Bar operators want a cart that serves draught beer without a bartender at the tap. The product is a small robot arm set into the cart's counter top. It takes an empty cup, fills it under a tap, tilted at first and then upright for the head, and sets it down for the customer. The counter carries the tap, a cup supply, a touch screen, a place for the filled cup and a guard at its right end. Staff wipe it down between shifts, and customers lean on it.

The maker builds small machines and sells this arm for other work too. Only a few tens a year go onto bar counters. Tooling can therefore be spread over the arms, but hardly over the counters. It is a middle-priced machine.

| Need | Target or limit |
|---|---|
| Volume | 1,000 arms a year; a few tens of counters |
| Payload at the tool flange | 2.5 kg with the flange within 45° of straight down, 2 kg otherwise |
| Reach, vertical axis to flange | at least 450 mm |
| Turn at the base | at least ±140° |
| Speed of every joint | at least 160°/s |
| Tool flange | ISO 9409-1-31.5-4-M5 |
| Cup | 0.33 l; rim 80, foot 52, height 115 mm; 0.35 kg full; tilted at least 30° |
| Beer | 2 bar, 9.5 mm line, tap with G5/8 shank; a stop must shut it off |
| Supply | 230 V, 4 A |
| Cables | none outside the arm |
| Hand loads | 200 N on the deck, 100 N on the surface under the tap, 100 N on the screen, 200 N sideways at the guard's top |
| Spills | drips at the tap and liquid running in at the arm go to the waste tank, none to the electrics |
| Counter in plan | at most 1,300 × 1,050 mm |
| Mass, arm and counter | at most 65 kg |

# The design

## What a cup of beer asks of the arm

A full cup weighs 0.35 kg, so the 2 to 2.5 kg payload sizes the drives. The cup must stay level on the way, tilt under the spout, and leave the fork without being gripped. The worst static case is 2.5 kg with the arm stretched out level and the flange pointing 45° down.

I use links of 210 mm from shoulder to elbow, then 210 along and 75 across to the wrist, and 70 to the flange. The wrist reaches 210 + √(210² + 75²) = 433 mm, the flange 503 mm.

## Choices that set the layout

| Question | Chosen | Rejected, and why |
|---|---|---|
| Axes | six | Five can pour, but tie a tool's heading to the arm's plane, and the arm is also sold for other work |
| Shoulder motor | across the upper arm, with a belt | In line with the gear, the 100 mm motor would end 156 mm from the middle; the cover ends at 77 |
| Harness at the base | flat band rolling round the gear | Twisted on the axis at 360°/m, 160° needs 0.44 m of free length; the base is 0.15 m high |
| Wrist bend gear | size 11 set in its own case | A size 8 unit holds 3.3 N m; 2 kg held 100 mm past the flange asks 20 × 0.17 = 3.4 |
| Deck | 1.5 mm sheet on ribs | 4 mm plate adds 0.77 m² × 2.5 mm × 7.9 = 15 kg |

## Torque, joint by joint

Rated torque is motor torque × ratio × 0.75, or the gear's limit if that is lower. For J2, whose belt adds 30 / 27: 80 W / 314 rad/s × 160 × 30 / 27 × 0.75 = 33.9 N m.

| Joint | Motor, ratio | Rated / peak, N m | Asked |
|---|---|---|---|
| J1 | 80 W, 120 | 22.9 / 60 | acceleration only; about 1.4 kg m² gives some 40 rad/s² at peak |
| J2 | 80 W, 160 × 30 / 27 | 33.9 / 64 | payload 25 × 0.55 = 13.8, its centre 100 mm past a flange at 45°; links and harness about 19 |
| J3 | 50 W, 120 | 14.3 / 37 | payload likewise 25 × 0.343 = 8.6, links about 5.5 |
| J4 | 30 W, 101 | 7.2 / 21.7 | 3.4 plus the wrist, about 4 |
| J5 | 30 W, 100 | 7.1 / 11 | about 4 |
| J6 | 20 W, 100 | 3.3 / 4.8 | 20 N up to 165 mm off its axis |

On the links' estimated weight J3 comes out just inside its rating, and so does J2: about 33 N m against 33.9 rated. With a full cup J2 needs about 21. With equal pulleys J2 would have only 30.5, and miss by about 8%. Rather than carry a larger motor, I give J2's 27 teeth against the gear's 30: 30.5 × 30 / 27 = 33.9 N m, just under the gear's 34. The motor's current is limited to 1.51 A, a tenth less than equal pulleys would allow, or the gear's peak of 64 N m would become 71.

Five gears have their own crossed roller bearings. J2 and J3 add a sliding ball bearing on the far side, so the gear alone locates the joint along its axis. J5 runs in a ball bearing in each side of the wrist. Every motor has a spring brake.

J1 stops 2° past its range, on a 12 mm steel pin. At peak drive the pin takes 60 / 0.065 = 920 N, and 920 × 8.5 / 136 mm³ = 57 MPa. The rubber pads absorb only about 1 J by estimate, of ½ × 1.4 × 4.36² = 13 J at 250°/s, so a full-speed crash would bend parts. This stays open: the stop needs a damper for that energy, or J1 a safety-rated speed limit near its ends.

## Sixteen strands through a moving arm

Five 4 mm lines, ten 3 mm leads and an earth wire run inside. Round J1 they lie flat and roll in a 68 mm high space, with a 30 mm bend on the thick strands, 7.5 diameters. They pass J2 and J3 through hollow trunnions, with slack loops. J4's motor and gear are hollow, and a pipe keeps the harness off the fast shaft. About 0.5 m of free length takes J4's 160° at 320°/m, so only cable rated for ±360°/m will do. The loops tighten to about 5 diameters in places, which is the harness's main life risk; the cable's maker must confirm that bend before release.

## Letting go of a full cup

The fork holds the tapered cup under its rim. To release it, the fork sinks 62 mm, where the cup is 60 mm across and the fork's mouth 64, and backs off. Its axis is then 41 mm above the cup's foot. At the wrist, 170 mm back, the deck has risen 40 mm, and the wrist has a 30 mm radius. So the cup needs a platform; mine stands 62 mm above the deck.

The tap's lever stays open, and a normally closed 24 V valve on its shank starts and stops the pour. Its supply drops out with the stop circuit. Only the tap drains afterwards.

## A counter that sheds beer and takes elbows

The deck's two large facets slope away from the arm; the small one round it falls to the rear. A 6 mm gap round the turret's foot lets some in. It falls on a welded well floor, sloped 1 in 40 to a hose. A V-ring keeps it out of the base, and weep holes let out what passes. The drip tray has its own drain.

- Deck: 200 N on one 30 mm rib over 465 mm gives 23.3 N m and about 110 MPa; 304 yields at about 205.
- Drip grid: 100 N at the tray's outer edge puts 15.8 N m on the 60 × 4 bracket, about 116 MPa across its two 4.5 mm screw holes, of the same 205.
- Guard: 200 N × 410 mm on 190 × 15 acrylic gives 11.5 MPa, and some 30 at the edges of the clamp's upper screw holes, against a strength of about 70. It bends about 25 mm.

Those elbows lie within the arm's sweep, and the guard closes only the right end. Since customers are meant to lean there, the controller holds the arm, by safety-rated limits, to a speed and force that injure no one it touches, heads included; contact forces are still to be measured.

## What each piece is made of

| Pieces | Material | Process, and what it asks |
|---|---|---|
| Base and five links | A356 | gravity die cast, then bored; walls mostly 4 to 5.5 mm, draft, sand cores for the links' cable rooms |
| Six arm covers | ABS | injection moulded, 2.4 mm walls, sunk screws, edge set back 1 mm for a sponge gasket |
| Caps, trunnions, sleeves | 6061; roll shaft and J5 case 7075 | turned and drilled |
| Input shafts | 42CrMo4 | turned; seal tracks hardened and ground |
| Motor plates | 5052 | laser cut, slotted for belt tension |
| Deck, skirts, ribs, trays | 304 | laser cut and folded, no tools |
| Column and foot | S235 | sawn tube, cut plate, welded and painted |
| Cup fork, platform | PA12 | powder printed |
| Guard | acrylic | laser cut |

A thousand arms a year pay for dies and cover moulds. A mould for the platform would serve only tens of counters, and be the weakest spending in the design, so the platform is powder printed like the fork. Motors, gears, bearings, belts, cover gaskets, tap, valve, cup dropper, screen and sensors are bought.

## Putting it together, and getting back in

The base gets its drive, then the turret with its harness clamp. The upper arm goes over the turret, and gear cap and trunnion slide in from the sides. The elbow, forearm and wrist are built as one unit and fitted the same way. The belts of J2 and J3 follow. Harness and gauge-pin zeros come before the covers that close over them. Each cover goes on with its gasket stuck to its edge. The covers' screws go in without thread locker, which cracks ABS; neutral silicone under their heads seals the holes. The forearm's port plate is bedded in the same silicone.

The deck is welded, the arm lowered in, and two split caps closed round it. Hatches reach the arm's plugs, the battery and the I/O module. To change the arm, the caps' sealant is cut and the foot unbolted.

## Verdict against the brief

Four points hold up the release: the contact forces, by which the safety limits are set, are not measured yet; continuous holding of the payload isn't shown; J1's stop can't take a full-speed crash; and the cable's maker has yet to confirm the harness's tightest bend.

| Target | Verdict |
|---|---|
| Volume | processes suit it; not costed, so a middle price isn't shown |
| Payload | holding stays within every peak, but continuous holding at full reach isn't shown: it leaves about 3% in hand at J2 (33.9 against 33 N m) and about 1% at J3, on an estimated weight. The links are to be weighed and both sums redone; if one fails, the links must get lighter, or J3 a larger motor and J2 a larger motor and gear |
| Reach | met, 503 mm of 450 |
| Base turn | met, ±160° of ±140° |
| Joint speed | met, slowest is J2: 5,000 rpm × 6 / 160 × 27 / 30 = 168°/s, of 160; on the counter the safety limits hold the arm slower |
| Tool flange | met: four M5 on 31.5 mm, 40 mm outside, 20 mm recess, 5 mm dowel hole |
| Cup and tilt | angle met, J6 turns ±360° and the pour uses 35°; the loose cup's hold in the fork at that tilt to be tested |
| Beer and stop | 9.5 mm inlet and G5/8 shank as asked; valve shuts without power; to be tested at 2 bar |
| Supply | motors 290 W at the shaft, brakes 29 W, 24 V supplies 96 W, of 920 VA; losses and power factor to be worked out, peaks to be tested |
| Cables | met, all inside; flex life to be tested |
| Hand loads | rib and bracket stay under yield, and the guard under its strength, by the figures above; crazing at the guard's laser-cut holes, grid, tray floor, and the sheet between ribs and under the screen to be tested |
| Spills | both drains provided; sealing to be tested. Open deck spills run off the edge. As staff wipe the arm's covers wet and the leads inside carry 200 V, all six have gaskets, and the port plate is bedded in silicone; these are meant for a wet cloth, so no hosing |
| Plan size | met, 1,156 × 932 mm of 1,300 × 1,050, with the cable behind the guard |
| Mass | estimated 15 + 42 = 57 kg; to be weighed |

design.py (build123d, millimetres) builds the pieces and their assembly, and ends with product, the parts list, where each made piece names the folder of its shop programs. Its other words: bodies: what moves as one, the first standing still; joins: how the copies of a body hold; joints: a tree, each at 0 in the pose drawn; couples: gears, screws, belts and cables; cables: drawn only; order: each copy with the way it comes from, and how far; show: about six seconds of the product at work; stands: false if it is held, hung or bolted down; mounted: what a wall, door or bench holds; yearly: how many are made in a year; spec: the ratings, loads, sizes and flows of such a product; drives: what moves each axis; tools: tool points with their payload; unit: two parts of one bought reducer or screw. Part 1 of 6:

FILE: design.py
"""Six-axis beer pouring robot arm with its cup fork, set into the counter top of a bar cart."""
import math
from collections import namedtuple
from functools import cache
from itertools import accumulate

from build123d import *


# ---------------------------------------------------------------- axes
FLOOR_T, PLATE_T = 5, 15  # floor frame and arm plate
MOUNT = FLOOR_T + PLATE_T
SHOULDER_HEIGHT, UPPER_LENGTH, ELBOW_OFFSET, FORE_LENGTH, FLANGE_REACH = 280, 210, 75, 210, 70
Q1, Q2, Q3 = -75, 37.5, 133
Q5 = 90 - Q2 - Q3  # the fork is level

# A link's own axes: x along it, z along its hinge. Belts run on the +z side, cables on the -z side.
BASE = Pos(0, 0, MOUNT) * Rot(0, 0, -90)
SWIVEL = BASE * Rot(0, 0, Q1)
TURRET = SWIVEL * Pos(0, 0, SHOULDER_HEIGHT) * Rot(90, 0, 0)
UPPER = TURRET * Rot(0, 0, 90 - Q2)
ELBOW = UPPER * Pos(UPPER_LENGTH, 0, 0) * Rot(0, 0, -Q3)
FORE = ELBOW * Pos(FORE_LENGTH, ELBOW_OFFSET, 0)
WRIST = FORE * Rot(0, 0, -Q5)
FLIP, ALONG = Rot(180, 0, 0), Rot(0, 90, 0) * Rot(0, 0, 90)  # a round piece's z turned to -z, and to +x

# ---------------------------------------------------------------- standard sizes
PITCH = {2: 0.4, 2.5: 0.45, 3: 0.5, 4: 0.7, 5: 0.8, 6: 1, 8: 1.25}
CLEAR = {2: 2.4, 2.5: 2.9, 3: 3.4, 4: 4.5, 5: 5.5, 6: 6.6, 8: 9}
HEAD = {2: 3.8, 2.5: 4.5, 3: 5.5, 4: 7, 5: 8.5, 6: 10, 8: 13}
KEY = {2: 1.5, 2.5: 2, 3: 2.5, 4: 3, 5: 4, 6: 5, 8: 6}
LEAD_IN, SLIP = 0.5, 0.04  # chamfer of every seat; what a pilot is smaller than its seat
TIGHT, LIGHT = 0.02, 0.01  # interference of bearings and dowels, and of small bearings and pins
SLIDING = 0.02  # play of a support bearing's inner ring on its journal: only the outer ring is pressed
PIN = 3  # the dowels that clock each gear and link, and the gauge pins that set the zeros
STOCK, DRAFT, WALL, THIN_WALL = 1.5, 2, 4.5, 4  # castings; those beyond the elbow are thin, to spare J2
COVER_WALL, COVER_SEAT, COVER_EDGE = 2.4, 3.5, 9
COVER_GASKET = 1  # squeezed, from 1.5


def circle_of(count, across, start=0, at=(0, 0)):
    return tuple(polar(across / 2, start + 360 * k / count, at) for k in range(count))


def polar(radius, angle, at=(0, 0)):
    return at[0] + radius * math.cos(math.radians(angle)), at[1] + radius * math.sin(math.radians(angle))


def lean(height, angle=DRAFT):
    return abs(height) * math.tan(math.radians(angle))


# Strain wave units with crossed roller bearing, AC servo motors and thin ball bearings
# stand: how far the output stands out of the housing. pins: the dowel holes in housing and output.
Gear = namedtuple("Gear", "d length recess bolts out out_bolts out_screw cam_screw grams pins pin stand", defaults=(PIN, 4))
GEAR_20 = Gear(70, 32, 52, circle_of(8, 64, 22.5), 48, circle_of(8, 32, 22.5), 5, 3, 650, ((0, 32), (0, 20)))
GEAR_17 = Gear(62, 29, 44, circle_of(6, 56), 42, circle_of(8, 27, 22.5), 5, 3, 460, ((0, 28), (0, 17.5)))
GEAR_8 = Gear(40, 20, 24, circle_of(4, 34, 45), 26, circle_of(4, 13.5), 3, 2, 110, ((17, 0), polar(7.5, 45)), pin=2, stand=2)
GEAR_8_PILOT = 8  # the smallest unit centres its flange in a bore of its output
# J4: a hat type unit of size 17 with a hollow shaft. Its flexspline is held, and its circular spline is the output.
GEAR_HOLLOW = Gear(80, 26.5, 42.6, circle_of(6, 74, 30), 60, circle_of(8, 54, 22.5), 3, 0, 630, ((37, 0), (27, 0)), stand=7.5)
HOLLOW_BORE, HOLLOW_HUB, HOLLOW_ENDS, HOLLOW_CAM, HOLLOW_RECESS, HOLLOW_O_RINGS = 19, 25, (-20, 34.5), (19.5, 26), 62, (65, 45)
# J5: a cup type component set of size 11, which has neither bearings nor seals; length runs from the flexspline's boss to the circular spline's face
GEAR_11 = Gear(40, 14.5, 28.4, circle_of(6, 35, 30), 17.8, circle_of(6, 12), 3, 0, 50, ((17.5, 0),), pin=2)
SPLINE_T, FLEX_BOSS_T, FLEX_BORE, FLEX_ROOM = 5, 2.4, 6, 30
OUT_PILOT, RECESS_DEPTH = 3, 2  # the output sits so deep in its link
CAM_SEAT, CAM_FLOOR = 9, 2  # a shaft's end lies so deep in the gear, against the wave generator's floor
Motor = namedtuple("Motor", "side case brake encoder pilot shaft reach bolts screw tip_screw")
MOTOR_80 = Motor(40, 56, 26, 18, 30, 8, 25, circle_of(4, 46, 45), 3, 3)
MOTOR_50 = MOTOR_80._replace(case=48)
MOTOR_30 = Motor(28, 42, 20, 16, 20, 5, 21, circle_of(4, 30, 45), 2.5, 2.5)
MOTOR_20 = Motor(28, 42, 16, 14, 14, 4, 14, circle_of(4, 20), 2, 2)  # a round one
MOTOR_HOLLOW = Motor(46, 30, 16, 12, 44, 23, 14, circle_of(3, 53), 3, 0)  # a round one, flanged; the wrist's harness runs through its shaft
HOLLOW_FLANGE, HOLLOW_FLANGE_T, SOCKET_D, SOCKET_DEPTH = 60, 4, 32, 10  # its shaft ends in a socket for the wave generator's hub
TAIL_PILOT, TAIL_BOLTS = 22, circle_of(3, 31, 90)  # in the back of its encoder
FLAT, FLAT_LENGTH = 0.5, 13  # the flat on every shaft
Bearing = namedtuple("Bearing", "bore d width")
B683, B695, B688, B6800, B6805, B6808 = Bearing(3, 7, 3), Bearing(5, 13, 4), Bearing(8, 16, 5), Bearing(10, 19, 5), Bearing(25, 37, 7), Bearing(40, 52, 7)

# Toothed belts S3M, one to one but for J2's, whose motor has the smaller pulley
BELT_PITCH, BELT_WIDTH, BELT_BACK, CORD = 3, 6, 1.1, 0.38
BIG_TEETH, J2_TEETH, SMALL_TEETH, GROOVE, GROOVE_DEPTH = 30, 27, 24, 2, 1.15
PULLEY_BOSS, PULLEY_SCREW, PULLEY_HUB, PULLEY_RIM, PULLEY_FACE = 0.4, 2.4, 4.2, 0.8, 6.6  # along a pulley, from its hub's end
PULLEY_MID, PULLEY_TOP = PULLEY_HUB + PULLEY_RIM + PULLEY_FACE / 2, PULLEY_HUB + PULLEY_RIM + PULLEY_FACE
J2_BELT, J3_BELT, J5_BELT = 285, 225, 243
J2_MOTOR_X = (J2_BELT - (BIG_TEETH + J2_TEETH) * BELT_PITCH / 2) / 2
J3_MOTOR_X = UPPER_LENGTH - (J3_BELT - BIG_TEETH * BELT_PITCH) / 2
J5_SPAN, J5_SLANT = (J5_BELT - SMALL_TEETH * BELT_PITCH) / 2, 187
J5_MOTOR_X, J5_MOTOR_Y = polar(J5_SPAN, J5_SLANT)

# ---------------------------------------------------------------- machined features
# way: the side that the tool comes from. spots: (x, y) from +-Z, (y, z) from +-X, (x, z) from +-Y. top, floor: along that axis.
Cut = namedtuple("Cut", "kind way spots size top floor name cored pitch", defaults=(0, None))
CENTRE = [(0, 0)]


def face(way, box, level, name, stock=STOCK + 1):
    """Everything over that level goes, within box = (u0, v0, u1, v1)."""
    return Cut("face", way, [((box[0] + box[2]) / 2, (box[1] + box[3]) / 2)], (box[2] - box[0], box[3] - box[1]), level + stock * sign(way), level, name)


def pocket(way, spots, d, top, floor, name, cored=0):
    return Cut("pocket", way, spots, d, top, floor, name, cored)


def seat(way, spots, d, top, floor, name, cored=0):
    """A bore H7 with its lead-in."""
    return Cut("seat", way, spots, d, top, floor, name, cored)


def window(way, spots, size, top, floor, name):
    """size = (along u, along v, corner radius)"""
    return Cut("window", way, spots, size, top, floor, name)


def hole(way, spots, d, top, floor, name):
    return Cut("hole", way, spots, d, top, floor, name)


def sunk(way, spots, d, top, floor, name):
    """A flat-bottomed hole."""
    return Cut("sunk", way, spots, d, top, floor, name)


def reamed(way, spots, d, top, floor, name):
    return Cut("reamed", way, spots, d, top, floor, name)


def tapped(way, spots, d, top, floor, name, pitch=None):
    return Cut("tapped", way, spots, d, top, floor, name, 0, pitch or PITCH[d])


def back_face(way, spots, d, top, floor, name, cored):
    """The far face of a wall, cut through its bore."""
    return Cut("back", way, spots, d, top, floor, name, cored)


def neck(way, spots, d, top, floor, name):
    """A round spigot that is left standing."""
    return Cut("outline", way, spots, (d, d, d / 2), top, floor, name)


def sign(way):
    return 1 if way[0] == "+" else -1


def point(way, spot, level):
    u, v = spot
    return {"X": (level, u, v), "Y": (u, level, v), "Z": (u, v, level)}[way[1]]


def mouth(way, spot, level):
    """A plane on the work at that spot, facing the tool."""
    return Plane(point(way, spot, level), x_dir=point(way, (1, 0), 0), z_dir=point(way, (0, 0), sign(way)))


def tap_drill(cut):
    """The core hole of a thread: its size, and how far it runs on."""
    return round(cut.size - cut.pitch, 2), 2 * cut.pitch


def turned(profile):
    """A solid of revolution about z through (radius, z)."""
    return Solid.revolve(Face(Wire.make_polygon([(r, 0, z) for r, z in profile])), 360, Axis.Z)


def tool_room(cut):
    """What one cut takes, with its mouth at the origin."""
    depth, tip = abs(cut.top - cut.floor), math.tan(math.radians(20))
    if cut.kind in ("face", "window"):
        with BuildSketch() as outline:
            RectangleRounded(*cut.size) if cut.kind == "window" else Rectangle(*cut.size)
        return Solid.extrude(outline.face(), (0, 0, -depth))
    if cut.kind == "outline":
        r = cut.size[2]
        return turned([(r, 0), (r + 10, 0), (r + 10, -depth), (r, -depth)])
    r = cut.size / 2
    if cut.kind == "seat":
        return turned([(0, 0), (r + LEAD_IN, 0), (r, -LEAD_IN), (r, -depth), (0, -depth)])
    if cut.kind == "tapped":
        core, past = tap_drill(cut)
        return turned([(0, 0), (r, 0), (r, -depth), (core / 2, -depth), (core / 2, -depth - past), (0, -depth - past - tip * core / 2)])
    return turned([(0, 0), (r, 0), (r, -depth), (0, -depth - tip * r * (cut.kind in ("hole", "reamed")))])


def machine(cuts):
    """Takes the cuts from the part that is being built."""
    for cut in cuts:
        room = tool_room(cut)
        add([mouth(cut.way, spot, cut.top) * room for spot in cut.spots], mode=Mode.SUBTRACT, clean=False)


# ---------------------------------------------------------------- outlines
def wrap(circles, inset=0.0, z=0.0):
    """The outline that runs anticlockwise round circles (x, y, r), moved in by inset; a negative r is a hollow."""
    rings = [(Vector(x, y, z), r - inset) for x, y, r in circles]
    normals = []
    for (a, ra), (b, rb) in zip(rings, rings[1:] + rings[:1]):
        normals.append(math.atan2((b - a).Y, (b - a).X) - math.acos((ra - rb) / (b - a).length))
    on = lambda ring, angle: ring[0] + Vector(math.cos(angle), math.sin(angle)) * ring[1]
    edges = []
    for k, ring in enumerate(rings):
        start, end = normals[k - 1], normals[k]
        sweep = (end - start) % math.tau if ring[1] > 0 else -((start - end) % math.tau)
        edges.append(Edge.make_three_point_arc(on(ring, start), on(ring, start + sweep / 2), on(ring, end)))
        edges.append(Edge.make_line(on(ring, end), on(rings[(k + 1) % len(rings)], end)))
    return Wire(edges)


def box_of(x0, y0, x1, y1, r):
    return [(x0 + r, y0 + r, r), (x1 - r, y0 + r, r), (x1 - r, y1 - r, r), (x0 + r, y1 - r, r)]


def slab(circles, *levels, edge=0):
    """A drafted body through levels (z, inset); edge rounds its last end."""
    body = Solid.make_loft([wrap(circles, inset, z) for z, inset in levels], ruled=True)
    if edge:
        body = body.fillet(edge, [e for e in body.edges() if abs(e.bounding_box().center().Z - levels[-1][0]) < 1e-3])
    return body


def post(spot, d, tip, root, angle=DRAFT):
    """A drafted boss along z: d across at its tip, wider toward its root."""
    return Pos(*spot) * turned([(0, tip), (d / 2, tip), (d / 2 + lean(tip - root, angle), root), (0, root)])


def rod(d, z0, z1, spot=(0, 0)):
    return Pos(*spot) * turned([(0, z0), (d / 2, z0), (d / 2, z1), (0, z1)])


def block(x0, y0, z0, x1, y1, z1):
    return Solid.make_box(abs(x1 - x0), abs(y1 - y0), abs(z1 - z0), Plane((min(x0, x1), min(y0, y1), min(z0, z1))))


def eased(profile):
    """(radius, z) or (radius, z, chamfer): the profile with its chamfers cut. A negative chamfer is a fillet on a square corner, and gives its two ends."""
    out = []
    for k, (r, z, *size) in enumerate(profile):
        for r1, z1, *_ in (profile[k - 1], profile[(k + 1) % len(profile)]) if size else ():
            part = abs(size[0]) / math.hypot(r1 - r, z1 - z)
            out.append((r + (r1 - r) * part, z + (z1 - z) * part))
        out += [] if size else [(r, z)]
    return out


def fillets(profile):
    """(radius, z, size) of each round corner."""
    return [(r, z, -size[0]) for r, z, *size in profile if size and size[0] < 0]


def lathe(profile):
    """Adds a turned body to the part that is being built."""
    with BuildSketch(Plane.XZ) as section:
        Polygon(*eased([corner[:2] if fillets([corner]) else corner for corner in profile]), align=None)
        for r, z, size in fillets(profile):
            fillet(section.vertices().sort_by_distance((r, z))[0], size)
    revolve(section.sketch, Axis.Z)


# ---------------------------------------------------------------- base (under the deck)
FOOT_SIDE, FOOT_T, FOOT_BOLTS = 160, 12, circle_of(4, 134 * math.sqrt(2), 45)
BASE_R, BASE_TOP, BASE_WALL, BASE_DRAFT = 79.5, 151.5, 5.5, 1
J1_GEAR_Z, J1_FLANGE_T, J1_FLANGE_D, J1_PILOT, BASE_FLOOR_T, TROUGH, TROUGH_T = 124, 14, 76, 56, 8, 85, 5
BASE_FLOOR = J1_GEAR_Z - J1_FLANGE_T
PANEL_X, PANEL_W, PANEL_H, PANEL_Z, PANEL_T, PANEL_WINDOW = -78, 110, 72, 52, 4, (88, 60, 7)
PANEL_SCREWS = [(y * (PANEL_W / 2 - 5.5), PANEL_Z + z * (PANEL_H / 2 - 6)) for y in (-1, 1) for z in (-1, 1)]
# J1's end stop: a steel pin under the turret's foot meets a cast horn opposite, through a rubber pad, 2 degrees past either end of the range
STOP_BOLT, STOP_PIN_D, STOP_TURN, STOP_SHELF, LUG_R = (-25.5, 60), 12, 18, 135, 63
STOP_R, STOP_ANGLE = math.hypot(*STOP_BOLT), math.degrees(math.atan2(STOP_BOLT[1], STOP_BOLT[0])) + 180
BUFFER_SIZE, BUFFER_T = (8, 13), 8
HORN_FACE = STOP_PIN_D / 2 + BUFFER_T  # from the stop pin's middle as it lands
# The harness rolls round J1 as a flat band. It rises at the front and runs anticlockwise, so that its lower leg and its bend stay between 0 and 270 degrees, away from the stop.
LOOP_R, UPPER_LOOP_R, BAND_W, BAND_T = 58, 46, 20, 10
LOOP_WAY, LOOP_WAY_Y = (BAND_W + 3, 30, 9), 4
HARNESS_RISER, CLAMP_SCREW, BASE_CLAMP_Z = (LOOP_R, 0), (-16, -10), 74  # a clamp's screw, from the band's middle
BASE_CLAMP = (LOOP_R + CLAMP_SCREW[0], -CLAMP_SCREW[1])
# A V-ring on the rim runs under the turret's foot. Whatever gets past it leaves the trough outward through two weep holes; a kerb keeps it out of the cable way.
NECK_D, NECK_Z, KERB, WEEP_D = 151, 145.5, 3, 5
J1_GAUGE, J1_GAUGE_D = (0, 142), 6  # J1's zero is set with the stop pin against a gauge pin in this hole, which is then plugged
BASE_DOWELS, FOOT_PIN_D, FOOT_PIN_REACH = [(72, 52), (-72, -54)], 6, 8  # a round pin locates the foot, and a diamond pin clocks it
WEEP_CUTS = [hole(way, [(0, TROUGH + WEEP_D / 2 - 0.3)], WEEP_D, sign(way) * BASE_R, sign(way) * 67, "weep holes") for way in ("+Y", "-Y")]


def base_rooms():
    """The motor's room under the floor, and the trough for the cable loop over it."""
    inner, under = BASE_R - BASE_WALL, BASE_FLOOR - BASE_FLOOR_T
    low = turned(eased([(0, -STOCK), (inner, -STOCK), (inner - lean(TROUGH, 1.2), TROUGH - TROUGH_T, 4), (39.5, TROUGH - TROUGH_T, 2), (38.5, under - STOCK, 2), (0, under - STOCK)]))
    high = turned(eased([(0, BASE_FLOOR + STOCK), (42, BASE_FLOOR + STOCK), (44.3, under), (45, TROUGH, 2), (inner - 2.2, TROUGH, 3), (inner - 1, BASE_TOP), (0, BASE_TOP)]))
    lug = slab(box_of(LUG_R - 0.3, -14, BASE_R, 14, 4), (STOP_SHELF, 0), (TROUGH - 1, -0.8))
    half = lambda x, r: x * math.tan(math.radians(STOP_TURN)) - (HORN_FACE + r) / math.cos(math.radians(STOP_TURN))
    horn = slab([(x, side * half(x, 1), 1) for x, side in ((LUG_R + 1.3, -1), (BASE_R, -1), (BASE_R, 1), (LUG_R + 1.3, 1))], (BASE_TOP + 1, lean(1)), (STOP_SHELF - 1, -lean(BASE_TOP - STOP_SHELF + 1)))
    bay = slab(box_of(-inner, -PANEL_WINDOW[0] / 2, -40, PANEL_WINDOW[0] / 2, 5), (-STOCK, -0.8), (TROUGH - TROUGH_T, 0.8), edge=2)
    kerb = slab(box_of(40, LOOP_WAY_Y - LOOP_WAY[1] / 2 - 4, BASE_R, LOOP_WAY_Y + LOOP_WAY[1] / 2 + 4, 2), (TROUGH + KERB, 0), (TROUGH - 1, -1))
    return low + bay - post(BASE_CLAMP, 8, BASE_CLAMP_Z, under), high - Rot(0, 0, STOP_ANGLE) * (lug + horn) - kerb


@cache
def base_casting():
    with BuildPart() as base:
        add(slab(box_of(-FOOT_SIDE / 2, -FOOT_SIDE / 2, FOOT_SIDE / 2, FOOT_SIDE / 2, 13), (-STOCK, 0), (FOOT_T, 0.6)))
        add(turned([(0, 0), (BASE_R - 0.3, 0), (BASE_R - 0.3 - lean(BASE_TOP, BASE_DRAFT) - 0.1, BASE_TOP), (0, BASE_TOP)]))
        add(slab(box_of(PANEL_X - 3.5, -PANEL_W / 2 - 3, -50, PANEL_W / 2 + 3, 6), (-STOCK, 0), (PANEL_Z + PANEL_H / 2 + 3, 2)))
        add(base_rooms(), mode=Mode.SUBTRACT)
    return base.part


BASE_CUTS = [
    face("-Z", (-85, -82, 82, 82), 0, "mounting face"),
    reamed("-Z", BASE_DOWELS, FOOT_PIN_D, 0, FOOT_T + 2, "dowel holes"),
    pocket("+Z", CENTRE, 91, BASE_FLOOR + 3, BASE_FLOOR, "face for the motor flange"),
    seat("+Z", CENTRE, J1_PILOT, BASE_FLOOR, BASE_FLOOR - BASE_FLOOR_T - 2, "pilot bore"),
    back_face("+Z", CENTRE, 72, BASE_FLOOR - BASE_FLOOR_T, BASE_FLOOR - BASE_FLOOR_T - 3, "seat of the gear screws", J1_PILOT),
    hole("+Z", GEAR_20.bolts, CLEAR[3], BASE_FLOOR, BASE_FLOOR - BASE_FLOOR_T - 1, "gear screws"),
    window("+Z", [(LOOP_R, LOOP_WAY_Y)], LOOP_WAY, TROUGH + KERB + 2, TROUGH - 8, "cable way"),
    neck("+Z", CENTRE, NECK_D, BASE_TOP + 1, NECK_Z, "seat of the V-ring"),
    reamed("+Z", GEAR_20.pins[:1], PIN, BASE_FLOOR, BASE_FLOOR - BASE_FLOOR_T - 1, "dowel of the motor flange"),
    tapped("-Z", [BASE_CLAMP], 3, BASE_CLAMP_Z, BASE_CLAMP_Z + 8, "harness clamp"),
    hole("-Z", FOOT_BOLTS, CLEAR[8], 0, FOOT_T + 1, "foot bolts"),
    face("-X", (-82, -2, 82, PANEL_Z + PANEL_H / 2 + 5), PANEL_X, "face for the connector plate", 4),
    window("-X", [(0, PANEL_Z)], PANEL_WINDOW, PANEL_X, -66, "connector window"),
    tapped("-X", PANEL_SCREWS, 4, PANEL_X, PANEL_X + 9, "connector plate"),
    reamed("-X", [J1_GAUGE], J1_GAUGE_D, PANEL_X, -70, "gauge hole"),
]


def make_base():
    with BuildPart() as base:
        add(base_casting())
        machine(BASE_CUTS + WEEP_CUTS)
    return base.part


# ---------------------------------------------------------------- turret (origin on J2, y up)
HEAD_R, NECK_Y, FOOT_R, HUB_HALF = 55, -59, 87, 38
WAIST_R, WAIST_TURN, FLARE_R, FLARE_TURN = 150, 12, 64, 47
FOOT_Y, RIM_Y, MOUND_Y, TURRET_WALL = -124, -119, -84, 5.5
SCOOP_AT, SCOOP_R, SCOOP_Y, SCOOP_BLEND, SIDE_BLEND = (-42, -104), 58, -116, 8, 4
DISC_D, DISC_T, DISC_BOSS, DISC_BOLTS, DISC_PIN = 96, 10, 19, circle_of(6, 83, 30), polar(41.5, 259)
DISC_Z = J1_GEAR_Z + GEAR_20.length - OUT_PILOT
DISC_Y = DISC_Z + DISC_T - SHOULDER_HEIGHT
CHEEK, HUB_WEB, BEARING_WALL = 40, 6, 9  # the gears' mounting faces lie at +CHEEK
CHEEK_GAUGE, HUB_GAUGE = polar(33, 210), polar(33, 300)  # under the left cover a gauge pin passes from cheek to hub at J2 = 0 and J3 = 90 degrees
TURRET_SCREW_Y, TURRET_SCREW_SEAT = -9, HEAD_R - 2.5


def flare(inset):
    """Head, neck and flared foot as one body of revolution about y."""
    head, rim = HEAD_R - inset, FOOT_R - 1 - inset
    with BuildSketch() as half:
        with BuildLine():
            ball = CenterArc((0, 0), head, 90, -90 - WAIST_TURN)
            waist = JernArc(ball @ 1, ball % 1, WAIST_R + inset, WAIST_TURN)
            neck = Line(waist @ 1, ((waist @ 1).X, NECK_Y))
            skirt = JernArc(neck @ 1, (0, -1), FLARE_R + inset, FLARE_TURN)
            edge = skirt @ 1 + (skirt % 1) * ((rim - (skirt @ 1).X) / (skirt % 1).X)
            Polyline(skirt @ 1, edge, (rim, FOOT_Y - inset), (0, FOOT_Y - inset), (0, head))
        make_face()
    return Solid.revolve(Rot(0, 90, 0) * half.face(), 360, Axis.Y)


UPRIGHT = Rot(-90, 0, 0)  # a round piece's z turned to +y


@cache
def turret_outside():
    mound = UPRIGHT * turned([(0, FOOT_Y - STOCK - 2), (FOOT_R - 20, FOOT_Y - STOCK - 2), (FOOT_R, FOOT_Y - STOCK), (FOOT_R, RIM_Y), (HUB_HALF - 4, MOUND_Y + 3), (0, MOUND_Y + 3)])
    scoop = Pos(SCOOP_AT[0], SCOOP_Y, SCOOP_AT[1]) * Rot(-2, 0, 0) * UPRIGHT * turned([(0, -1.4), (SCOOP_R, -1.4), (SCOOP_R + 42, 40), (0, 40)])
    with BuildPart() as foot:
        add(mound - scoop)
        fillet([edge for edge in foot.edges() if scoop.distance_to(edge @ 0.5) < 1e-3], SCOOP_BLEND)
    with BuildPart() as turret:
        add(flare(0))
        add(block(-100, -140, -HUB_HALF, 100, 60, HUB_HALF), mode=Mode.INTERSECT)
        fillet([edge for edge in turret.edges() if abs((edge @ 0.5).Z) > HUB_HALF - 1e-3 and (edge @ 0.5).Y > FOOT_Y + 0.1], SIDE_BLEND)
        add(foot.part)
    return turret.part


@cache
def turret_core():
    """The room for the cables, from the open foot to the shoulder's hollow trunnion; its prints stand out at both."""
    web, side = CHEEK - GEAR_20.length - HUB_WEB - STOCK, HUB_HALF - TURRET_WALL
    under = UPRIGHT * turned([(0, FOOT_Y - 28), (2, FOOT_Y - 28), (FOOT_R - 9, FOOT_Y - 25), (FOOT_R - 7, FOOT_Y + 3.2), (HUB_HALF - 8, MOUND_Y - 2), (0, MOUND_Y - 2)])
    scoop = Pos(SCOOP_AT[0], SCOOP_Y, SCOOP_AT[1]) * UPRIGHT * turned([(0, -6), (SCOOP_R + 2, -6), (SCOOP_R + 47, 38), (0, 38)])
    with BuildPart() as core:
        add(flare(TURRET_WALL))
        add(block(-100, FOOT_Y + 3, -side, 100, 60, side), mode=Mode.INTERSECT)
        add(under - scoop)
        add([post((0, 0), GEAR_20.d + 14, web, 45), post((0, 0), B6808.d + 10, BEARING_WALL - HUB_HALF, -45)], mode=Mode.SUBTRACT)
        add([UPRIGHT * slab([(x * 1.01, y * 1.01, 6), (x * 2, y * 2, 2)], (DISC_Y - STOCK - 1, 0), (DISC_Y + DISC_BOSS, -0.5)) for x, y in DISC_BOLTS], mode=Mode.SUBTRACT)
        add(UPRIGHT * slab([(*DISC_PIN, 4), (0, -62, 3)], (DISC_Y - STOCK - 1, 0), (DISC_Y + DISC_BOSS, -0.5)), mode=Mode.SUBTRACT)
        add(UPRIGHT * post(STOP_BOLT, 22, FOOT_Y - STOCK, -110), mode=Mode.SUBTRACT)
        add(post((0, 0), B6808.d - 9, -60, -20))
    return core.part


def gear_pocket(gear):
    return post((0, 0), gear.d + 1.5, CHEEK - gear.length + OUT_PILOT + STOCK, HUB_HALF + 1)


@cache
def turret_casting():
    with BuildPart() as turret:
        add(turret_outside())
        add(turret_core(), mode=Mode.SUBTRACT)
        add(gear_pocket(GEAR_20), mode=Mode.SUBTRACT)
    return turret.part


def hub_cuts(gear):
    """The hub of a link that sits in a fork: the gear's output on one side, a ball bearing on the other."""
    out = CHEEK - gear.length
    return [
        pocket("+Z", CENTRE, gear.d + 1.4, out + OUT_PILOT + 3, out + OUT_PILOT, "floor of the gear pocket"),
        seat("+Z", CENTRE, gear.out, out + OUT_PILOT, out, "pilot of the gear's output"),
        hole("+Z", gear.out_bolts, CLEAR[gear.out_screw], out, out - HUB_WEB - 3, "output screws"),
        reamed("+Z", gear.pins[1:], PIN, out, out - HUB_WEB - 3, "dowel of the output"),
        pocket("-Z", CENTRE, B6808.d - 4, -HUB_HALF - 2, BEARING_WALL - HUB_HALF + 1, "bearing shoulder", 40),
        seat("-Z", CENTRE, B6808.d - TIGHT, -HUB_HALF, B6808.width - HUB_HALF, "bearing seat", B6808.d - 4),
        pocket("-Z", CENTRE, 42, out - HUB_WEB - 3, out - HUB_WEB, "seat of the output screws"),
        tapped("-Z", CENTRE, 3, out - HUB_WEB, out + 1, "earth screw"),
        reamed("-Z", [HUB_GAUGE], PIN, -HUB_HALF, 3.5 - HUB_HALF, "gauge hole"),
    ]


DISC_SPOTS = [(x, -y) for x, y in DISC_BOLTS]
STOP_SPOT, STOP_SPIGOT = [(STOP_BOLT[0], -STOP_BOLT[1])], 2
TURRET_CUTS = [
    face("-Y", (-89, -89, 89, 89), FOOT_Y, "rim of the foot", 4),
    seat("-Y", CENTRE, DISC_D, DISC_Y - STOCK - 1, DISC_Y, "seat of the output disc", 64),
    tapped("-Y", DISC_SPOTS, 5, DISC_Y, DISC_Y + 12, "output disc"),
    reamed("-Y", [(DISC_PIN[0], -DISC_PIN[1])], PIN, DISC_Y, DISC_Y + 6, "dowel of the output disc"),
    sunk("-Y", STOP_SPOT, STOP_PIN_D + 0.1, FOOT_Y, FOOT_Y + STOP_SPIGOT + 0.3, "seat of the stop pin"),
    hole("-Y", STOP_SPOT, 8.4, FOOT_Y + STOP_SPIGOT, SCOOP_Y + 3, "stop bolt"),
    *hub_cuts(GEAR_20),
    sunk("+Y", STOP_SPOT, 18, SCOOP_Y + 6, SCOOP_Y - 1, "seat of the stop bolt"),
    sunk("+X", [(TURRET_SCREW_Y, 0)], 6.5, HEAD_R + 1, TURRET_SCREW_SEAT, "seat of the plug screw"),
    tapped("+X", [(TURRET_SCREW_Y, 0)], 3, TURRET_SCREW_SEAT, HEAD_R - 9.5, "plug screw"),
]


def make_turret():
    with BuildPart() as turret:
        add(turret_casting())
        machine(TURRET_CUTS)
    return turret.part


# ---------------------------------------------------------------- upper arm
UPPER_SHAPE = [(-7, 2, 53), (UPPER_LENGTH, 0, 37), (42, 47.5, -12)]
UPPER_SEAM, UPPER_HALF, CHEEK_WEB = 62, 77, 6
UPPER_SCREWS = [(30, -41), (174, -32), (174, 30), (29, 31)]
BRIDGE = [(92, -11, 20), (106, -9, 29), (134, -53, -20), (155, -19, 14), (155, 19, 14), (92, 13, 20)]
WEB = CHEEK + CHEEK_WEB  # the outer face of each cheek's web
TRUNNION_PILOT, TRUNNION_BOLTS = 44, circle_of(4, 54, 45)
PLATE_SCREW_Y, PLATE_TRAVEL = 26, 3
J3_AT = (UPPER_LENGTH, 0)
CLIP_SEAT, CLIP_REACH, RUN_Y = -54.6, 15, -4  # between its loops at J2 and J3 the harness is clipped to a boss under the left cover
UPPER_CLIP = (54, RUN_Y - CLIP_REACH)
UPPER_EARTH = (50, 18)


def moved(spots, to):
    return [(u + to[0], v + to[1]) for u, v in spots]


def bosses(spots, shape, tip, root, d=8):
    """Screw bosses, each tied to the nearest wall."""
    rim, out = wrap(shape), []
    for spot in spots:
        wall = rim.closest_points(Vector(*spot))[0]
        out.append(slab([(*spot, d / 2), (wall.X, wall.Y, d / 2 + 1)], (tip, 0), (root, -lean(tip - root))))
    return out


def cheek_room(side):
    with BuildPart() as room:
        add(slab(UPPER_SHAPE, (side * (UPPER_SEAM + 3), WALL - 1.1), (side * (WEB + STOCK), WALL - 0.5), edge=2))
        add(bosses(UPPER_SCREWS, UPPER_SHAPE, side * (UPPER_SEAM + 4), side * WEB), mode=Mode.SUBTRACT)
    return room.part


@cache
def upper_outside():
    """The whole arm as if the forks were filled."""
    rim = UPPER_SEAM + STOCK
    return slab(UPPER_SHAPE, (-rim, 0), (0, -lean(rim, 1.2)), (rim, 0))


def bridge():
    return slab(BRIDGE, (-CHEEK - 3, 0), (CHEEK + 3, 0))


def upper_core():
    """What lies between the cheeks, round the bridge; it stands out all round as its own print."""
    with BuildPart() as core:
        add(slab(box_of(-80, -70, 270, 76, 30), (-CHEEK - 1, 1.5), (0, 0), (CHEEK + 1, 1.5)))
        add(bridge(), mode=Mode.SUBTRACT)
        add([post(at, gear.d, CHEEK - STOCK, CHEEK + 2, 15) for at, gear in (((0, 0), GEAR_20), (J3_AT, GEAR_17))], mode=Mode.SUBTRACT)
    return core.part


@cache
def upper_rooms():
    motors = slab(BRIDGE, (-WEB - 3, WALL - 1), (CHEEK - 3, WALL + 0.5), edge=2)
    bores = [post(at, gear.recess - 6, CHEEK - STOCK, WEB + 3) for at, gear in (((0, 0), GEAR_20), (J3_AT, GEAR_17))]
    return cheek_room(1).fuse(*bores), (cheek_room(-1) + motors).cut(post(UPPER_CLIP, 8, CLIP_SEAT, -WEB))


@cache
def upper_casting():
    with BuildPart() as arm:
        add(upper_outside())
        add(upper_core(), mode=Mode.SUBTRACT)
        add(upper_rooms(), mode=Mode.SUBTRACT)
    return arm.part


def cheek_cuts(at, gear):
    """One fork: the gear and its input cap in one cheek, the hollow trunnion in the other."""
    return [
        pocket("+Z", [at], gear.d + 1, WEB + 3, WEB, "face for the input cap", gear.recess - 6),
        seat("+Z", [at], gear.recess, WEB, CHEEK - 3, "bore for the input cap", gear.recess - 6),
        back_face("+Z", [at], gear.d + 4, CHEEK, CHEEK - 3, "face for the gear", gear.recess),
        hole("+Z", moved(gear.bolts, at), CLEAR[3], WEB, CHEEK - 1, "gear screws"),
        reamed("+Z", moved(gear.pins[:1], at), PIN, WEB, CHEEK - 2, "dowel of the gear"),
        pocket("-Z", [at], 63, -WEB - 3, -WEB, "face for the trunnion"),
        seat("-Z", [at], TRUNNION_PILOT, -WEB, -CHEEK + 1, "bore for the trunnion"),
        tapped("-Z", moved(TRUNNION_BOLTS, at), 3, -WEB, -CHEEK + 1, "trunnion screws"),
        sunk("-Z", moved([CHEEK_GAUGE], at), 6, -WEB - 3, -WEB, "spot face of the gauge hole"),
        reamed("-Z", moved([CHEEK_GAUGE], at), PIN, -WEB, -CHEEK + 1, "gauge hole"),
    ]


MOTORS_X = (J2_MOTOR_X + J3_MOTOR_X) / 2
PLATE_SCREWS = [(x, y * PLATE_SCREW_Y) for x in (J2_MOTOR_X, J3_MOTOR_X) for y in (-1, 1)]
UPPER_CUTS = [
    *[face(way, (-63, -54, 251, 58), sign(way) * UPPER_SEAM, "cover face") for way in ("+Z", "-Z")],
    *[tapped(way, UPPER_SCREWS, 3, sign(way) * UPPER_SEAM, sign(way) * (UPPER_SEAM - 7), "cover screws") for way in ("+Z", "-Z")],
    *cheek_cuts((0, 0), GEAR_20),
    *cheek_cuts(J3_AT, GEAR_17),
    window("+Z", [(MOTORS_X, 0)], (92, 63, 6), WEB + 3, WEB, "face for the motor plates"),
    window("+Z", [(MOTORS_X, 0)], (87, 43, 6), WEB, CHEEK - 4, "motor window"),
    tapped("+Z", PLATE_SCREWS, 4, WEB, WEB - 10.5, "motor plates"),
    tapped("-Z", [UPPER_CLIP], 3, CLIP_SEAT, CLIP_SEAT + 8, "harness clip"),
    sunk("-Z", [UPPER_EARTH], 14, -WEB - 3, -WEB, "bare seat of the earth lug"),
    tapped("-Z", [UPPER_EARTH], 3, -WEB, -CHEEK + 1, "earth screw"),
]


def make_upper_arm():
    with BuildPart() as arm:
        add(upper_casting())
        machine(UPPER_CUTS)
    return arm.part


# ---------------------------------------------------------------- elbow housing (origin on J3)
SEAM, HALF, CROWN = 42, 54.5, 4.5  # elbow and forearm: the covers' seam, their face, the slope from the ridge
ROLL_FACE, ROLL_GAP, FRONT_WALL = 87, 1, 13
ELBOW_SHAPE = [(-67, 76.5, 32), (140, 74.5, 46)]
ELBOW_SCREWS = [(-86, ELBOW_OFFSET), (69, ELBOW_OFFSET - 23), (69, ELBOW_OFFSET + 22)]
ELBOW_HUB = [(0, 0, 36.5), (54, 45, 8), (-33, 52, 8)]
BULKHEAD, BULKHEAD_T, SLEEVE_PILOT, ROLL_BORE = 39, 8, 62, GEAR_HOLLOW.d + 0.5  # the J4 drive goes in from the front, and is screwed to a bulkhead
ROLL_GAUGE = polar(47, 225)  # a gauge pin passes from the forearm into the elbow housing at J4 = 0
ELBOW_CLIP, ELBOW_CLIP_SEAT = (-44, 54), -26
ROLL_AXIS = (ELBOW_OFFSET, 0)
PLUG_X, PLUG_SIZE = 59, (14, 34, 6.9)
CROWN_RISE = lean(SEAM, CROWN)


def crowned(shape, inset=0, reach=SEAM + STOCK):
    """A bar whose top and bottom slope down from a ridge in its middle."""
    out = inset + lean(reach, CROWN) - CROWN_RISE
    return slab(shape, (-reach, out), (0, inset - CROWN_RISE), (reach, out))


def ended(x, toward, reach=70):
    """All that lies beyond a drafted end face at x."""
    tilt = lean(reach) * toward
    with BuildSketch(Plane.XZ) as side:
        Polygon((x + tilt, -reach), (x + 2 * tilt, 0), (x + tilt, reach), (x + 200 * toward, reach), (x + 200 * toward, -reach), align=None)
    return Solid.extrude(Pos(0, -200) * side.sketch.face(), (0, 400, 0))


@cache
def elbow_outside():
    with BuildPart() as elbow:
        add(crowned(ELBOW_SHAPE))
        add(ended(ROLL_FACE - 1.9, 1), mode=Mode.SUBTRACT)
        add(slab(ELBOW_HUB, (-HUB_HALF, 0.4), (0, -0.4), (HUB_HALF, 0.4)))
    return elbow.part


@cache
def elbow_core():
    """The room for the J4 drive, and the cables' way to it from the hub; its prints stand out at the sides."""
    web = CHEEK - GEAR_17.length - HUB_WEB - STOCK
    with BuildPart() as core:
        add(crowned(ELBOW_SHAPE, THIN_WALL, SEAM + 16))
        add(ended(ROLL_FACE - FRONT_WALL - 2, 1), mode=Mode.SUBTRACT)
        for side in (-1, 1):
            add(bosses(ELBOW_SCREWS[:1], ELBOW_SHAPE, side * 28, side * (SEAM + 17)), mode=Mode.SUBTRACT)
            add([slab([(x, y, 4), (x + 9, y, 5)], (side * 29, 0), (side * (SEAM + 17), -1)) for x, y in ELBOW_SCREWS[1:]], mode=Mode.SUBTRACT)
        add(slab([(0, 0, 31), (42, 48, 8), (-27, 54, 8)], (BEARING_WALL - HUB_HALF, 0), (web, 0.8)))
        add(bosses([ELBOW_CLIP], ELBOW_SHAPE, ELBOW_CLIP_SEAT, ELBOW_CLIP_SEAT + 11), mode=Mode.SUBTRACT)
        bulkhead = block(BULKHEAD - BULKHEAD_T, ELBOW_OFFSET - 43, -SEAM - STOCK - 1, BULKHEAD + STOCK, ELBOW_OFFSET + 50, SEAM + STOCK + 1)
        add(bulkhead - Pos(0, ELBOW_OFFSET) * ALONG * rod(SLEEVE_PILOT - 2 * STOCK - 1, 0, ROLL_FACE), mode=Mode.SUBTRACT)
        add(post((0, 0), B6808.d - 9, -60, -20))
    return core.part


@cache
def elbow_casting():
    with BuildPart() as elbow:
        add(elbow_outside())
        add(elbow_core(), mode=Mode.SUBTRACT)
        add(gear_pocket(GEAR_17), mode=Mode.SUBTRACT)
    return elbow.part


PLUG_Y = 117
ELBOW_CUTS = [
    *[face(way, (-104, 28, 92, 124), sign(way) * SEAM, "cover face") for way in ("+Z", "-Z")],
    *[tapped(way, spots, 3, sign(way) * SEAM, sign(way) * (SEAM - depth), "cover screws") for way in ("+Z", "-Z") for spots, depth in ((ELBOW_SCREWS[:1], 7), (ELBOW_SCREWS[1:], 11))],
    *hub_cuts(GEAR_17),
    face("+X", (26, -46, 124, 46), ROLL_FACE, "roll face", 4),
    pocket("+X", [ROLL_AXIS], ROLL_BORE, ROLL_FACE, ROLL_FACE - FRONT_WALL - 3, "way in for the J4 drive"),
    pocket("+X", [ROLL_AXIS], ROLL_BORE, ROLL_FACE - FRONT_WALL - 3, BULKHEAD, "face of the bulkhead", SLEEVE_PILOT - 4),
    seat("+X", [ROLL_AXIS], SLEEVE_PILOT, BULKHEAD, BULKHEAD - BULKHEAD_T - 1, "seat of the roll sleeve", SLEEVE_PILOT - 4),
    reamed("+X", moved([ROLL_GAUGE], ROLL_AXIS), PIN, ROLL_FACE, ROLL_FACE - 6, "gauge hole"),
    tapped("-Z", [ELBOW_CLIP], 3, ELBOW_CLIP_SEAT, ELBOW_CLIP_SEAT + 8, "harness clip"),
    window("+Y", [(PLUG_X, 0)], PLUG_SIZE, PLUG_Y + 5, PLUG_Y, "recess for the oval plate"),
]

BULKHEAD_CUTS = [tapped("+X", moved(GEAR_HOLLOW.bolts, ROLL_AXIS), 3, BULKHEAD, BULKHEAD - BULKHEAD_T - 1, "gear screws"),
                 reamed("+X", moved(GEAR_HOLLOW.pins[:1], ROLL_AXIS), PIN, BULKHEAD, BULKHEAD - BULKHEAD_T - 1, "dowel of the roll sleeve")]


def make_elbow_housing():
    with BuildPart() as elbow:
        add(elbow_casting())
        machine(ELBOW_CUTS + BULKHEAD_CUTS)
    return elbow.part


# ---------------------------------------------------------------- forearm (origin on J5)
FORE_FACE, REAR_WALL = ROLL_FACE + ROLL_GAP - FORE_LENGTH, 8
FORE_SHAPE = [(-175, 0, 44), (0, 0, 39)]
FORE_SCREWS = [(-114, -4), (-21, -33), (-21, 33)]
SLOT_HALF, SLOT_END, SLOT_BLEND, FORK_WEB, J5_WEB = 31, -62, 2.5, 36, 30
SPOOL_BOLTS, SPOOL_PILOT, SPOOL_WAY_D = [polar(17, angle) for angle in (56, 124, 236, 304)], 45, 18
ACCESS_D = 8  # the key reaches the roll shaft's screws through the arch, by holes that are then plugged
SPOOL_PIN, WRIST_GAUGE, FORE_EARTH = polar(18.5, 208), (0, 21.5), (-28, -18)  # a gauge pin passes from the cheek into the wrist at J5 = 0
WRIST_PILOT, WRIST_BOLTS, J5_PLATE_SCREW_Y = 28, circle_of(4, 40, 45), 20
CASE_PILOT, CASE_FLANGE, CASE_BOLTS, CASE_PIN = 46, 60, circle_of(4, 53, 45), (26.5, 0)  # of the J5 gear's case
J5_PLATE_SCREWS = [(J5_MOTOR_X, J5_MOTOR_Y + y * J5_PLATE_SCREW_Y) for y in (-1, 1)]
PORT_X, PORT_Y, PORT_SIZE, PORT_T = -101, 40, (28, 52, 4), 3
PORT_SCREWS = [(PORT_X, -22), (PORT_X, 22)]
FORE_CLIP, FORE_CLIP_SEAT, FORE_CLIP_REACH = (-74, 32), -SEAM, 10  # the wrist's leads are clipped to a boss under the left cover


def slot(grow=0.0):
    """The gap between the fork's cheeks, with its arched end."""
    r = SLOT_HALF + grow
    shape = [(SLOT_END + SLOT_HALF, 0, r), (70, -r + 10, 10), (70, r - 10, 10)]
    return UPRIGHT * slab(shape, (-64, 0), (64, 0))


@cache
def fore_outside():
    with BuildPart() as arm:
        add(crowned(FORE_SHAPE))
        add(ended(FORE_FACE + 1.9, -1), mode=Mode.SUBTRACT)
    return arm.part


@cache
def fore_forked():
    """The outside with the gap in it, whose edges are blended all round."""
    with BuildPart() as arm:
        add(fore_outside())
        add(slot(), mode=Mode.SUBTRACT)
        fillet(arm.edges(Select.NEW), SLOT_BLEND)
    return arm.part


@cache
def fore_core():
    """The room for the J5 motor, its belt and the cables; its prints stand out at the sides."""
    with BuildPart() as core:
        add(crowned(FORE_SHAPE, THIN_WALL, SEAM + 16))
        add(ended(FORE_FACE + REAR_WALL + 6, -1), mode=Mode.SUBTRACT)
        add(slot(FORK_WEB - SLOT_HALF + 1), mode=Mode.SUBTRACT)
        add(block(-120, -60, J5_WEB - 7, -40, 60, J5_WEB + STOCK), mode=Mode.SUBTRACT)
        add(block(-120, PORT_Y - 5, -29, PORT_X + 18, 60, 29), mode=Mode.SUBTRACT)
        add(block(J5_MOTOR_X - 12, J5_MOTOR_Y - 12, 20, J5_MOTOR_X + 12, J5_MOTOR_Y + 12, 34))
        for side in (-1, 1):
            add(bosses(FORE_SCREWS[1:], FORE_SHAPE, side * 33, side * (SEAM + 17), 7), mode=Mode.SUBTRACT)
            add(slab([(*FORE_SCREWS[0], 4), (FORE_FACE, FORE_SCREWS[0][1], 5)], (side * 29, 0), (side * (SEAM + 17), -1)), mode=Mode.SUBTRACT)
        add(bosses([FORE_CLIP], FORE_SHAPE, FORE_CLIP_SEAT + 11, -SEAM - 17, 7), mode=Mode.SUBTRACT)
    return core.part


@cache
def fore_casting():
    with BuildPart() as arm:
        add(fore_forked())
        add(fore_core(), mode=Mode.SUBTRACT)
    return arm.part


FORE_CUTS = [
    *[face(way, (-127, -48, 44, 48), sign(way) * SEAM, "cover face") for way in ("+Z", "-Z")],
    *[tapped(way, FORE_SCREWS, 3, sign(way) * SEAM, sign(way) * (SEAM - 7), "cover screws") for way in ("+Z", "-Z")],
    pocket("+Z", CENTRE, CASE_FLANGE + 1, FORK_WEB + 3, FORK_WEB, "face for the gear case"),
    seat("+Z", CENTRE, CASE_PILOT, FORK_WEB, SLOT_HALF - 1, "bore for the gear case"),
    tapped("+Z", CASE_BOLTS, 3, FORK_WEB, SLOT_HALF - 1.5, "gear case screws"),
    reamed("+Z", [CASE_PIN], PIN, FORK_WEB, SLOT_HALF - 1.5, "dowel of the gear case"),
    window("+Z", [(J5_MOTOR_X, J5_MOTOR_Y)], (38, 51, 4), J5_WEB + 3, J5_WEB, "face for the motor plate"),
    window("+Z", [(J5_MOTOR_X, J5_MOTOR_Y)], (31, 30, 4), J5_WEB, J5_WEB - 8, "motor window"),
    tapped("+Z", J5_PLATE_SCREWS, 3, J5_WEB, J5_WEB - 8.5, "motor plate"),
    pocket("-Z", CENTRE, 49, -FORK_WEB - 3, -FORK_WEB, "face for the trunnion"),
    seat("-Z", CENTRE, WRIST_PILOT, -FORK_WEB, -SLOT_HALF + 1, "bore for the trunnion"),
    tapped("-Z", WRIST_BOLTS, 3, -FORK_WEB, -SLOT_HALF + 1.5, "trunnion screws"),
    reamed("-Z", [WRIST_GAUGE], PIN, -FORK_WEB, -SLOT_HALF + 1.5, "gauge hole"),
    tapped("-Z", [FORE_CLIP], 3, FORE_CLIP_SEAT, FORE_CLIP_SEAT + 8, "wrist clip"),
    sunk("-Z", [FORE_EARTH], 14, -FORK_WEB - 3, -FORK_WEB, "bare seat of the earth lug"),
    tapped("-Z", [FORE_EARTH], 3, -FORK_WEB, -SLOT_HALF + 1.5, "earth screw"),
    face("-X", (-49, -46, 49, 46), FORE_FACE, "roll face", 4),
    seat("-X", CENTRE, SPOOL_PILOT, FORE_FACE, FORE_FACE + 1.5, "pilot of the roll shaft"),
    hole("-X", CENTRE, SPOOL_WAY_D, FORE_FACE + 1.5, FORE_FACE + 11, "cable way"),
    hole("-X", SPOOL_BOLTS, CLEAR[4], FORE_FACE + 1.5, FORE_FACE + 13, "roll shaft screws"),
    reamed("-X", [SPOOL_PIN], PIN, FORE_FACE + 1.5, FORE_FACE + 6.5, "dowel of the roll shaft"),
    reamed("-X", [ROLL_GAUGE], PIN, FORE_FACE, FORE_FACE + 13, "gauge hole"),
    sunk("+X", SPOOL_BOLTS, ACCESS_D, SLOT_END + 12, FORE_FACE + REAR_WALL, "way in and seat for the roll shaft screws"),
    window("+Y", [(PORT_X, 0)], PORT_SIZE, PORT_Y + 7, PORT_Y, "recess for the port plate"),
    window("+Y", [(PORT_X, 0)], (22, 36, 3), PORT_Y, PORT_Y - 7, "port window"),
    tapped("+Y", PORT_SCREWS, 2.5, PORT_Y, PORT_Y - 7, "port plate"),
]


def make_forearm():
    with BuildPart() as arm:
        add(fore_casting())
        machine(FORE_CUTS)
    return arm.part


# ---------------------------------------------------------------- wrist body (origin on J5)
WRIST_D, WRIST_HALF, WRIST_FACE, WRIST_TAIL, TAIL_D = 60, 29.5, 43, -45, 42
NOSE_SPIGOT, NOSE_BOLTS, NOSE_FRONT = 44, circle_of(6, 51, 30), 61
NOSE_PIN, NOSE_EARTH = (-25.5, 0), (0, -18)  # a gauge across the nose's dowel hole and the tool flange's sets J6's zero
J6_GEAR_X, NOSE_FLOOR = FLANGE_REACH - 9 - GEAR_8.length, 5
J5_OUT, J5_FLOOR = 21, 3.5  # the flexspline is screwed to a floor in the wrist's side


@cache
def wrist_outside():
    tail = TAIL_D / 2
    with BuildPart() as wrist:
        with BuildSketch():
            with BuildLine():
                Polyline((WRIST_TAIL + tail, tail), (12, WRIST_D / 2 - 1), (WRIST_FACE - 10, WRIST_D / 2), (WRIST_FACE + STOCK, WRIST_D / 2), (WRIST_FACE + STOCK + 1, 0), (WRIST_TAIL - 1.5, 0))
                ThreePointArc((WRIST_TAIL - 1.5, 0), (WRIST_TAIL + 4, tail - 7), (WRIST_TAIL + tail, tail))
            make_face()
        revolve(axis=Axis.X)
        add(turned(eased([(0, -WRIST_HALF - 1), (WRIST_D / 2, -WRIST_HALF - 1, 2.5), (WRIST_D / 2 + 1.5, 0), (WRIST_D / 2, WRIST_HALF + 1, 2.5), (0, WRIST_HALF + 1)])))
    return wrist.part


def wrist_core():
    """The motor's room; its prints stand out at the front and through the bearing's side."""
    with BuildPart() as core:
        add([ALONG * turned([(0, WRIST_TAIL + 7), (11, WRIST_TAIL + 7), (15.5, -26), (23.5, 12), (24, 26), (19.5, 31), (0, 31)]), rod(WRIST_D - 9, -30, 30)])
        add(block(-50, -40, B6805.width + 2.5 - WRIST_HALF, 50, 40, J5_OUT - 5), mode=Mode.INTERSECT)
        add(ALONG * turned([(0, 20), (15.5, 20), (19.4, 33), (19.4, WRIST_FACE + 30), (0, WRIST_FACE + 32)]))
        add(post((0, 0), 28, -WRIST_HALF - 18, -4))
    return core.part


def wrist_pocket():
    return post((0, 0), B6808.d - 7, J5_OUT + STOCK, WRIST_HALF + 2)


@cache
def wrist_casting():
    with BuildPart() as wrist:
        add(wrist_outside())
        add([wrist_core(), wrist_pocket()], mode=Mode.SUBTRACT)
    return wrist.part


WRIST_CUTS = [
    *[face(way, (-33, -33, 52, 33), sign(way) * WRIST_HALF, "side face") for way in ("+Z", "-Z")],
    pocket("+Z", CENTRE, B6808.d - 3, WRIST_HALF, J5_OUT, "face for the flexspline"),
    seat("+Z", CENTRE, B6808.d - TIGHT, WRIST_HALF, WRIST_HALF - B6808.width, "seat of the gear side bearing", B6808.d - 3),
    hole("+Z", GEAR_11.out_bolts, CLEAR[3], J5_OUT, 14, "output screws"),
    reamed("+Z", CENTRE, FLEX_BORE, J5_OUT, 14, "pilot of the clamp ring"),
    pocket("-Z", CENTRE, B6805.d - 4, -WRIST_HALF, -6, "bearing shoulder", 24),
    seat("-Z", CENTRE, B6805.d - TIGHT, -WRIST_HALF, B6805.width - WRIST_HALF, "bearing seat", B6805.d - 4),
    pocket("-Z", CENTRE, 24, 2, J5_OUT - J5_FLOOR, "seat of the output screws"),
    reamed("-Z", [WRIST_GAUGE], PIN, -WRIST_HALF, 4 - WRIST_HALF, "gauge hole"),
    face("+X", (-32, -32, 32, 32), WRIST_FACE, "nose face", 3),
    seat("+X", CENTRE, NOSE_SPIGOT, WRIST_FACE, 32, "seat of the nose", 22),
    sunk("+X", CENTRE, 30, 32, WRIST_TAIL + 8, "motor room"),
    tapped("+X", NOSE_BOLTS, 3, WRIST_FACE, WRIST_FACE - 8, "nose screws"),
    reamed("+X", [NOSE_PIN], PIN, WRIST_FACE, WRIST_FACE - 5, "dowel of the nose"),
]


def make_wrist_body():
    with BuildPart() as wrist:
        add(wrist_casting())
        machine(WRIST_CUTS)
    return wrist.part


# ---------------------------------------------------------------- covers (the seam at z = 0)
Cover = namedtuple("Cover", "shape depth screws end")
UPPER_COVER = Cover(UPPER_SHAPE, UPPER_HALF - UPPER_SEAM, UPPER_SCREWS, None)
ELBOW_COVER = Cover(ELBOW_SHAPE, HALF - SEAM, ELBOW_SCREWS, (ROLL_FACE, 1))
FORE_COVER = Cover(FORE_SHAPE, HALF - SEAM, FORE_SCREWS, (FORE_FACE, -1))


def cover_body(cover, side, wall=0.0):
    """The outside of a cover, or with wall the room in it."""
    depth, start = cover.depth - wall, -1 if wall else 0
    body = slab(cover.shape, (side * start, wall + lean(1, 3) * start), (side * depth, wall + lean(depth, 3)), edge=COVER_EDGE - wall)
    if cover.end:
        x, toward = cover.end
        body -= Pos(x - toward * wall) * Rot(0, -1.2 * toward * side, 0) * block(0, -200, -50, 200 * toward, 200, 50)
    return body


def cover_wells(cover, side):
    """The screws lie sunk in wells."""
    return [post(spot, 6.4, side * COVER_SEAT, side * (cover.depth + 1), 1.5) for spot in cover.screws]


def cover_bosses(cover, side):
    """A boss that stands close to the wall runs into it."""
    out = []
    for x, y in cover.screws:
        walls = [wrap(cover.shape).closest_points(Vector(x, y))[0], *([Vector(cover.end[0], y)] if cover.end else [])]
        wall = min(walls, key=lambda p: (p - Vector(x, y)).length)
        tied = (wall - Vector(x, y)).length < 10
        out.append(slab([(x, y, 4.8), (wall.X, wall.Y, 5.5)], (0, 0), (side * cover.depth, -0.35)) if tied else post((x, y), 9.6, 0, side * cover.depth, 1.5))
    return out


def cover_holes(cover, side):
    return [post(spot, CLEAR[3], -side, side * (COVER_SEAT + 1), 1) for spot in cover.screws]


def seam_ring(cover, outer, inner, low, high):
    """A flat ring along a cover's edge, between two insets."""
    with BuildPart() as edge:
        for inset, past, mode in ((outer, 0, Mode.ADD), (inner, 1, Mode.SUBTRACT)):
            field = slab(cover.shape, (low - past, inset), (high + past, inset))
            if cover.end:
                x, toward = cover.end
                field -= Pos(x - toward * inset) * block(0, -200, -50, 200 * toward, 200, 50)
            add(field, mode=mode)
    return edge.part


def make_cover_gasket(cover):
    """Drawn squeezed. It lies under the cover's wall, while the screws' bosses stand on the casting."""
    return seam_ring(cover, 0, COVER_WALL, 0, COVER_GASKET)


@cache
def moulded_cover(which, side):
    cover = (UPPER_COVER, ELBOW_COVER, FORE_COVER)[which]
    with BuildPart() as shell:
        add(cover_body(cover, side))
        add(cover_body(cover, side, COVER_WALL).cut(*cover_bosses(cover, side)), mode=Mode.SUBTRACT)
        add(cover_wells(cover, side), mode=Mode.SUBTRACT)
        add(cover_holes(cover, side), mode=Mode.SUBTRACT)
        add(seam_ring(cover, -1, COVER_WALL + 0.2, *sorted((-side, side * COVER_GASKET))), mode=Mode.SUBTRACT)
    return shell.part


def make_upper_cover_right():
    return moulded_cover(0, 1)


def make_upper_cover_left():
    return moulded_cover(0, -1)


def make_elbow_cover_right():
    return moulded_cover(1, 1)


def make_elbow_cover_left():
    return moulded_cover(1, -1)


def make_forearm_cover_right():
    return moulded_cover(2, 1)


def make_forearm_cover_left():
    return moulded_cover(2, -1)


# ---------------------------------------------------------------- turned and drilled pieces of the joints
# A profile runs (radius, z, chamfer) from the inside of its lower end, out, up and back in.
def spun(profile, cuts=()):
    with BuildPart() as piece:
        lathe(profile)
        machine(cuts)
    return piece.part


def counterbored(way, spots, d, top, seat_at, through, name):
    return [sunk(way, spots, HEAD[d] + 0.7, top, seat_at, name + ", heads"), hole(way, spots, CLEAR[d], seat_at, through, name)]


J1_MOTOR_FACE = J1_FLANGE_T + CAM_SEAT - MOTOR_80.reach
J1_FLANGE = [(MOTOR_80.pilot / 2, J1_MOTOR_FACE, LEAD_IN), ((J1_PILOT - SLIP) / 2, J1_MOTOR_FACE, LEAD_IN), ((J1_PILOT - SLIP) / 2, 0), (J1_FLANGE_D / 2, 0, 0.5), (J1_FLANGE_D / 2, J1_FLANGE_T + 3, 0.5),
             ((GEAR_20.d + SLIP) / 2, J1_FLANGE_T + 3, LEAD_IN), ((GEAR_20.d + SLIP) / 2, J1_FLANGE_T), (MOTOR_80.pilot / 2, J1_FLANGE_T, 0.5)]
J1_FLANGE_CUTS = [*counterbored("+Z", MOTOR_80.bolts, 3, J1_FLANGE_T, 4, J1_MOTOR_FACE - 0.5, "motor screws"), hole("+Z", GEAR_20.bolts, CLEAR[3], J1_FLANGE_T, -0.5, "gear screws"),
                  reamed("+Z", GEAR_20.pins[:1], PIN, J1_FLANGE_T, -1.5, "dowel")]


def make_j1_motor_flange():
    return spun(J1_FLANGE, J1_FLANGE_CUTS)


# The loop's own spring presses its upper leg against the disc's smooth underside, where the screws lie sunk; a skirt keeps it off the stop's horn and buffers
DISC_SEAT, DISC_HEADS, SKIRT_BORE, GUIDE_T, GUIDE_DROP = OUT_PILOT + 4, 5.2, 2 * UPPER_LOOP_R + BAND_W + 4, 2.5, BAND_T + 1
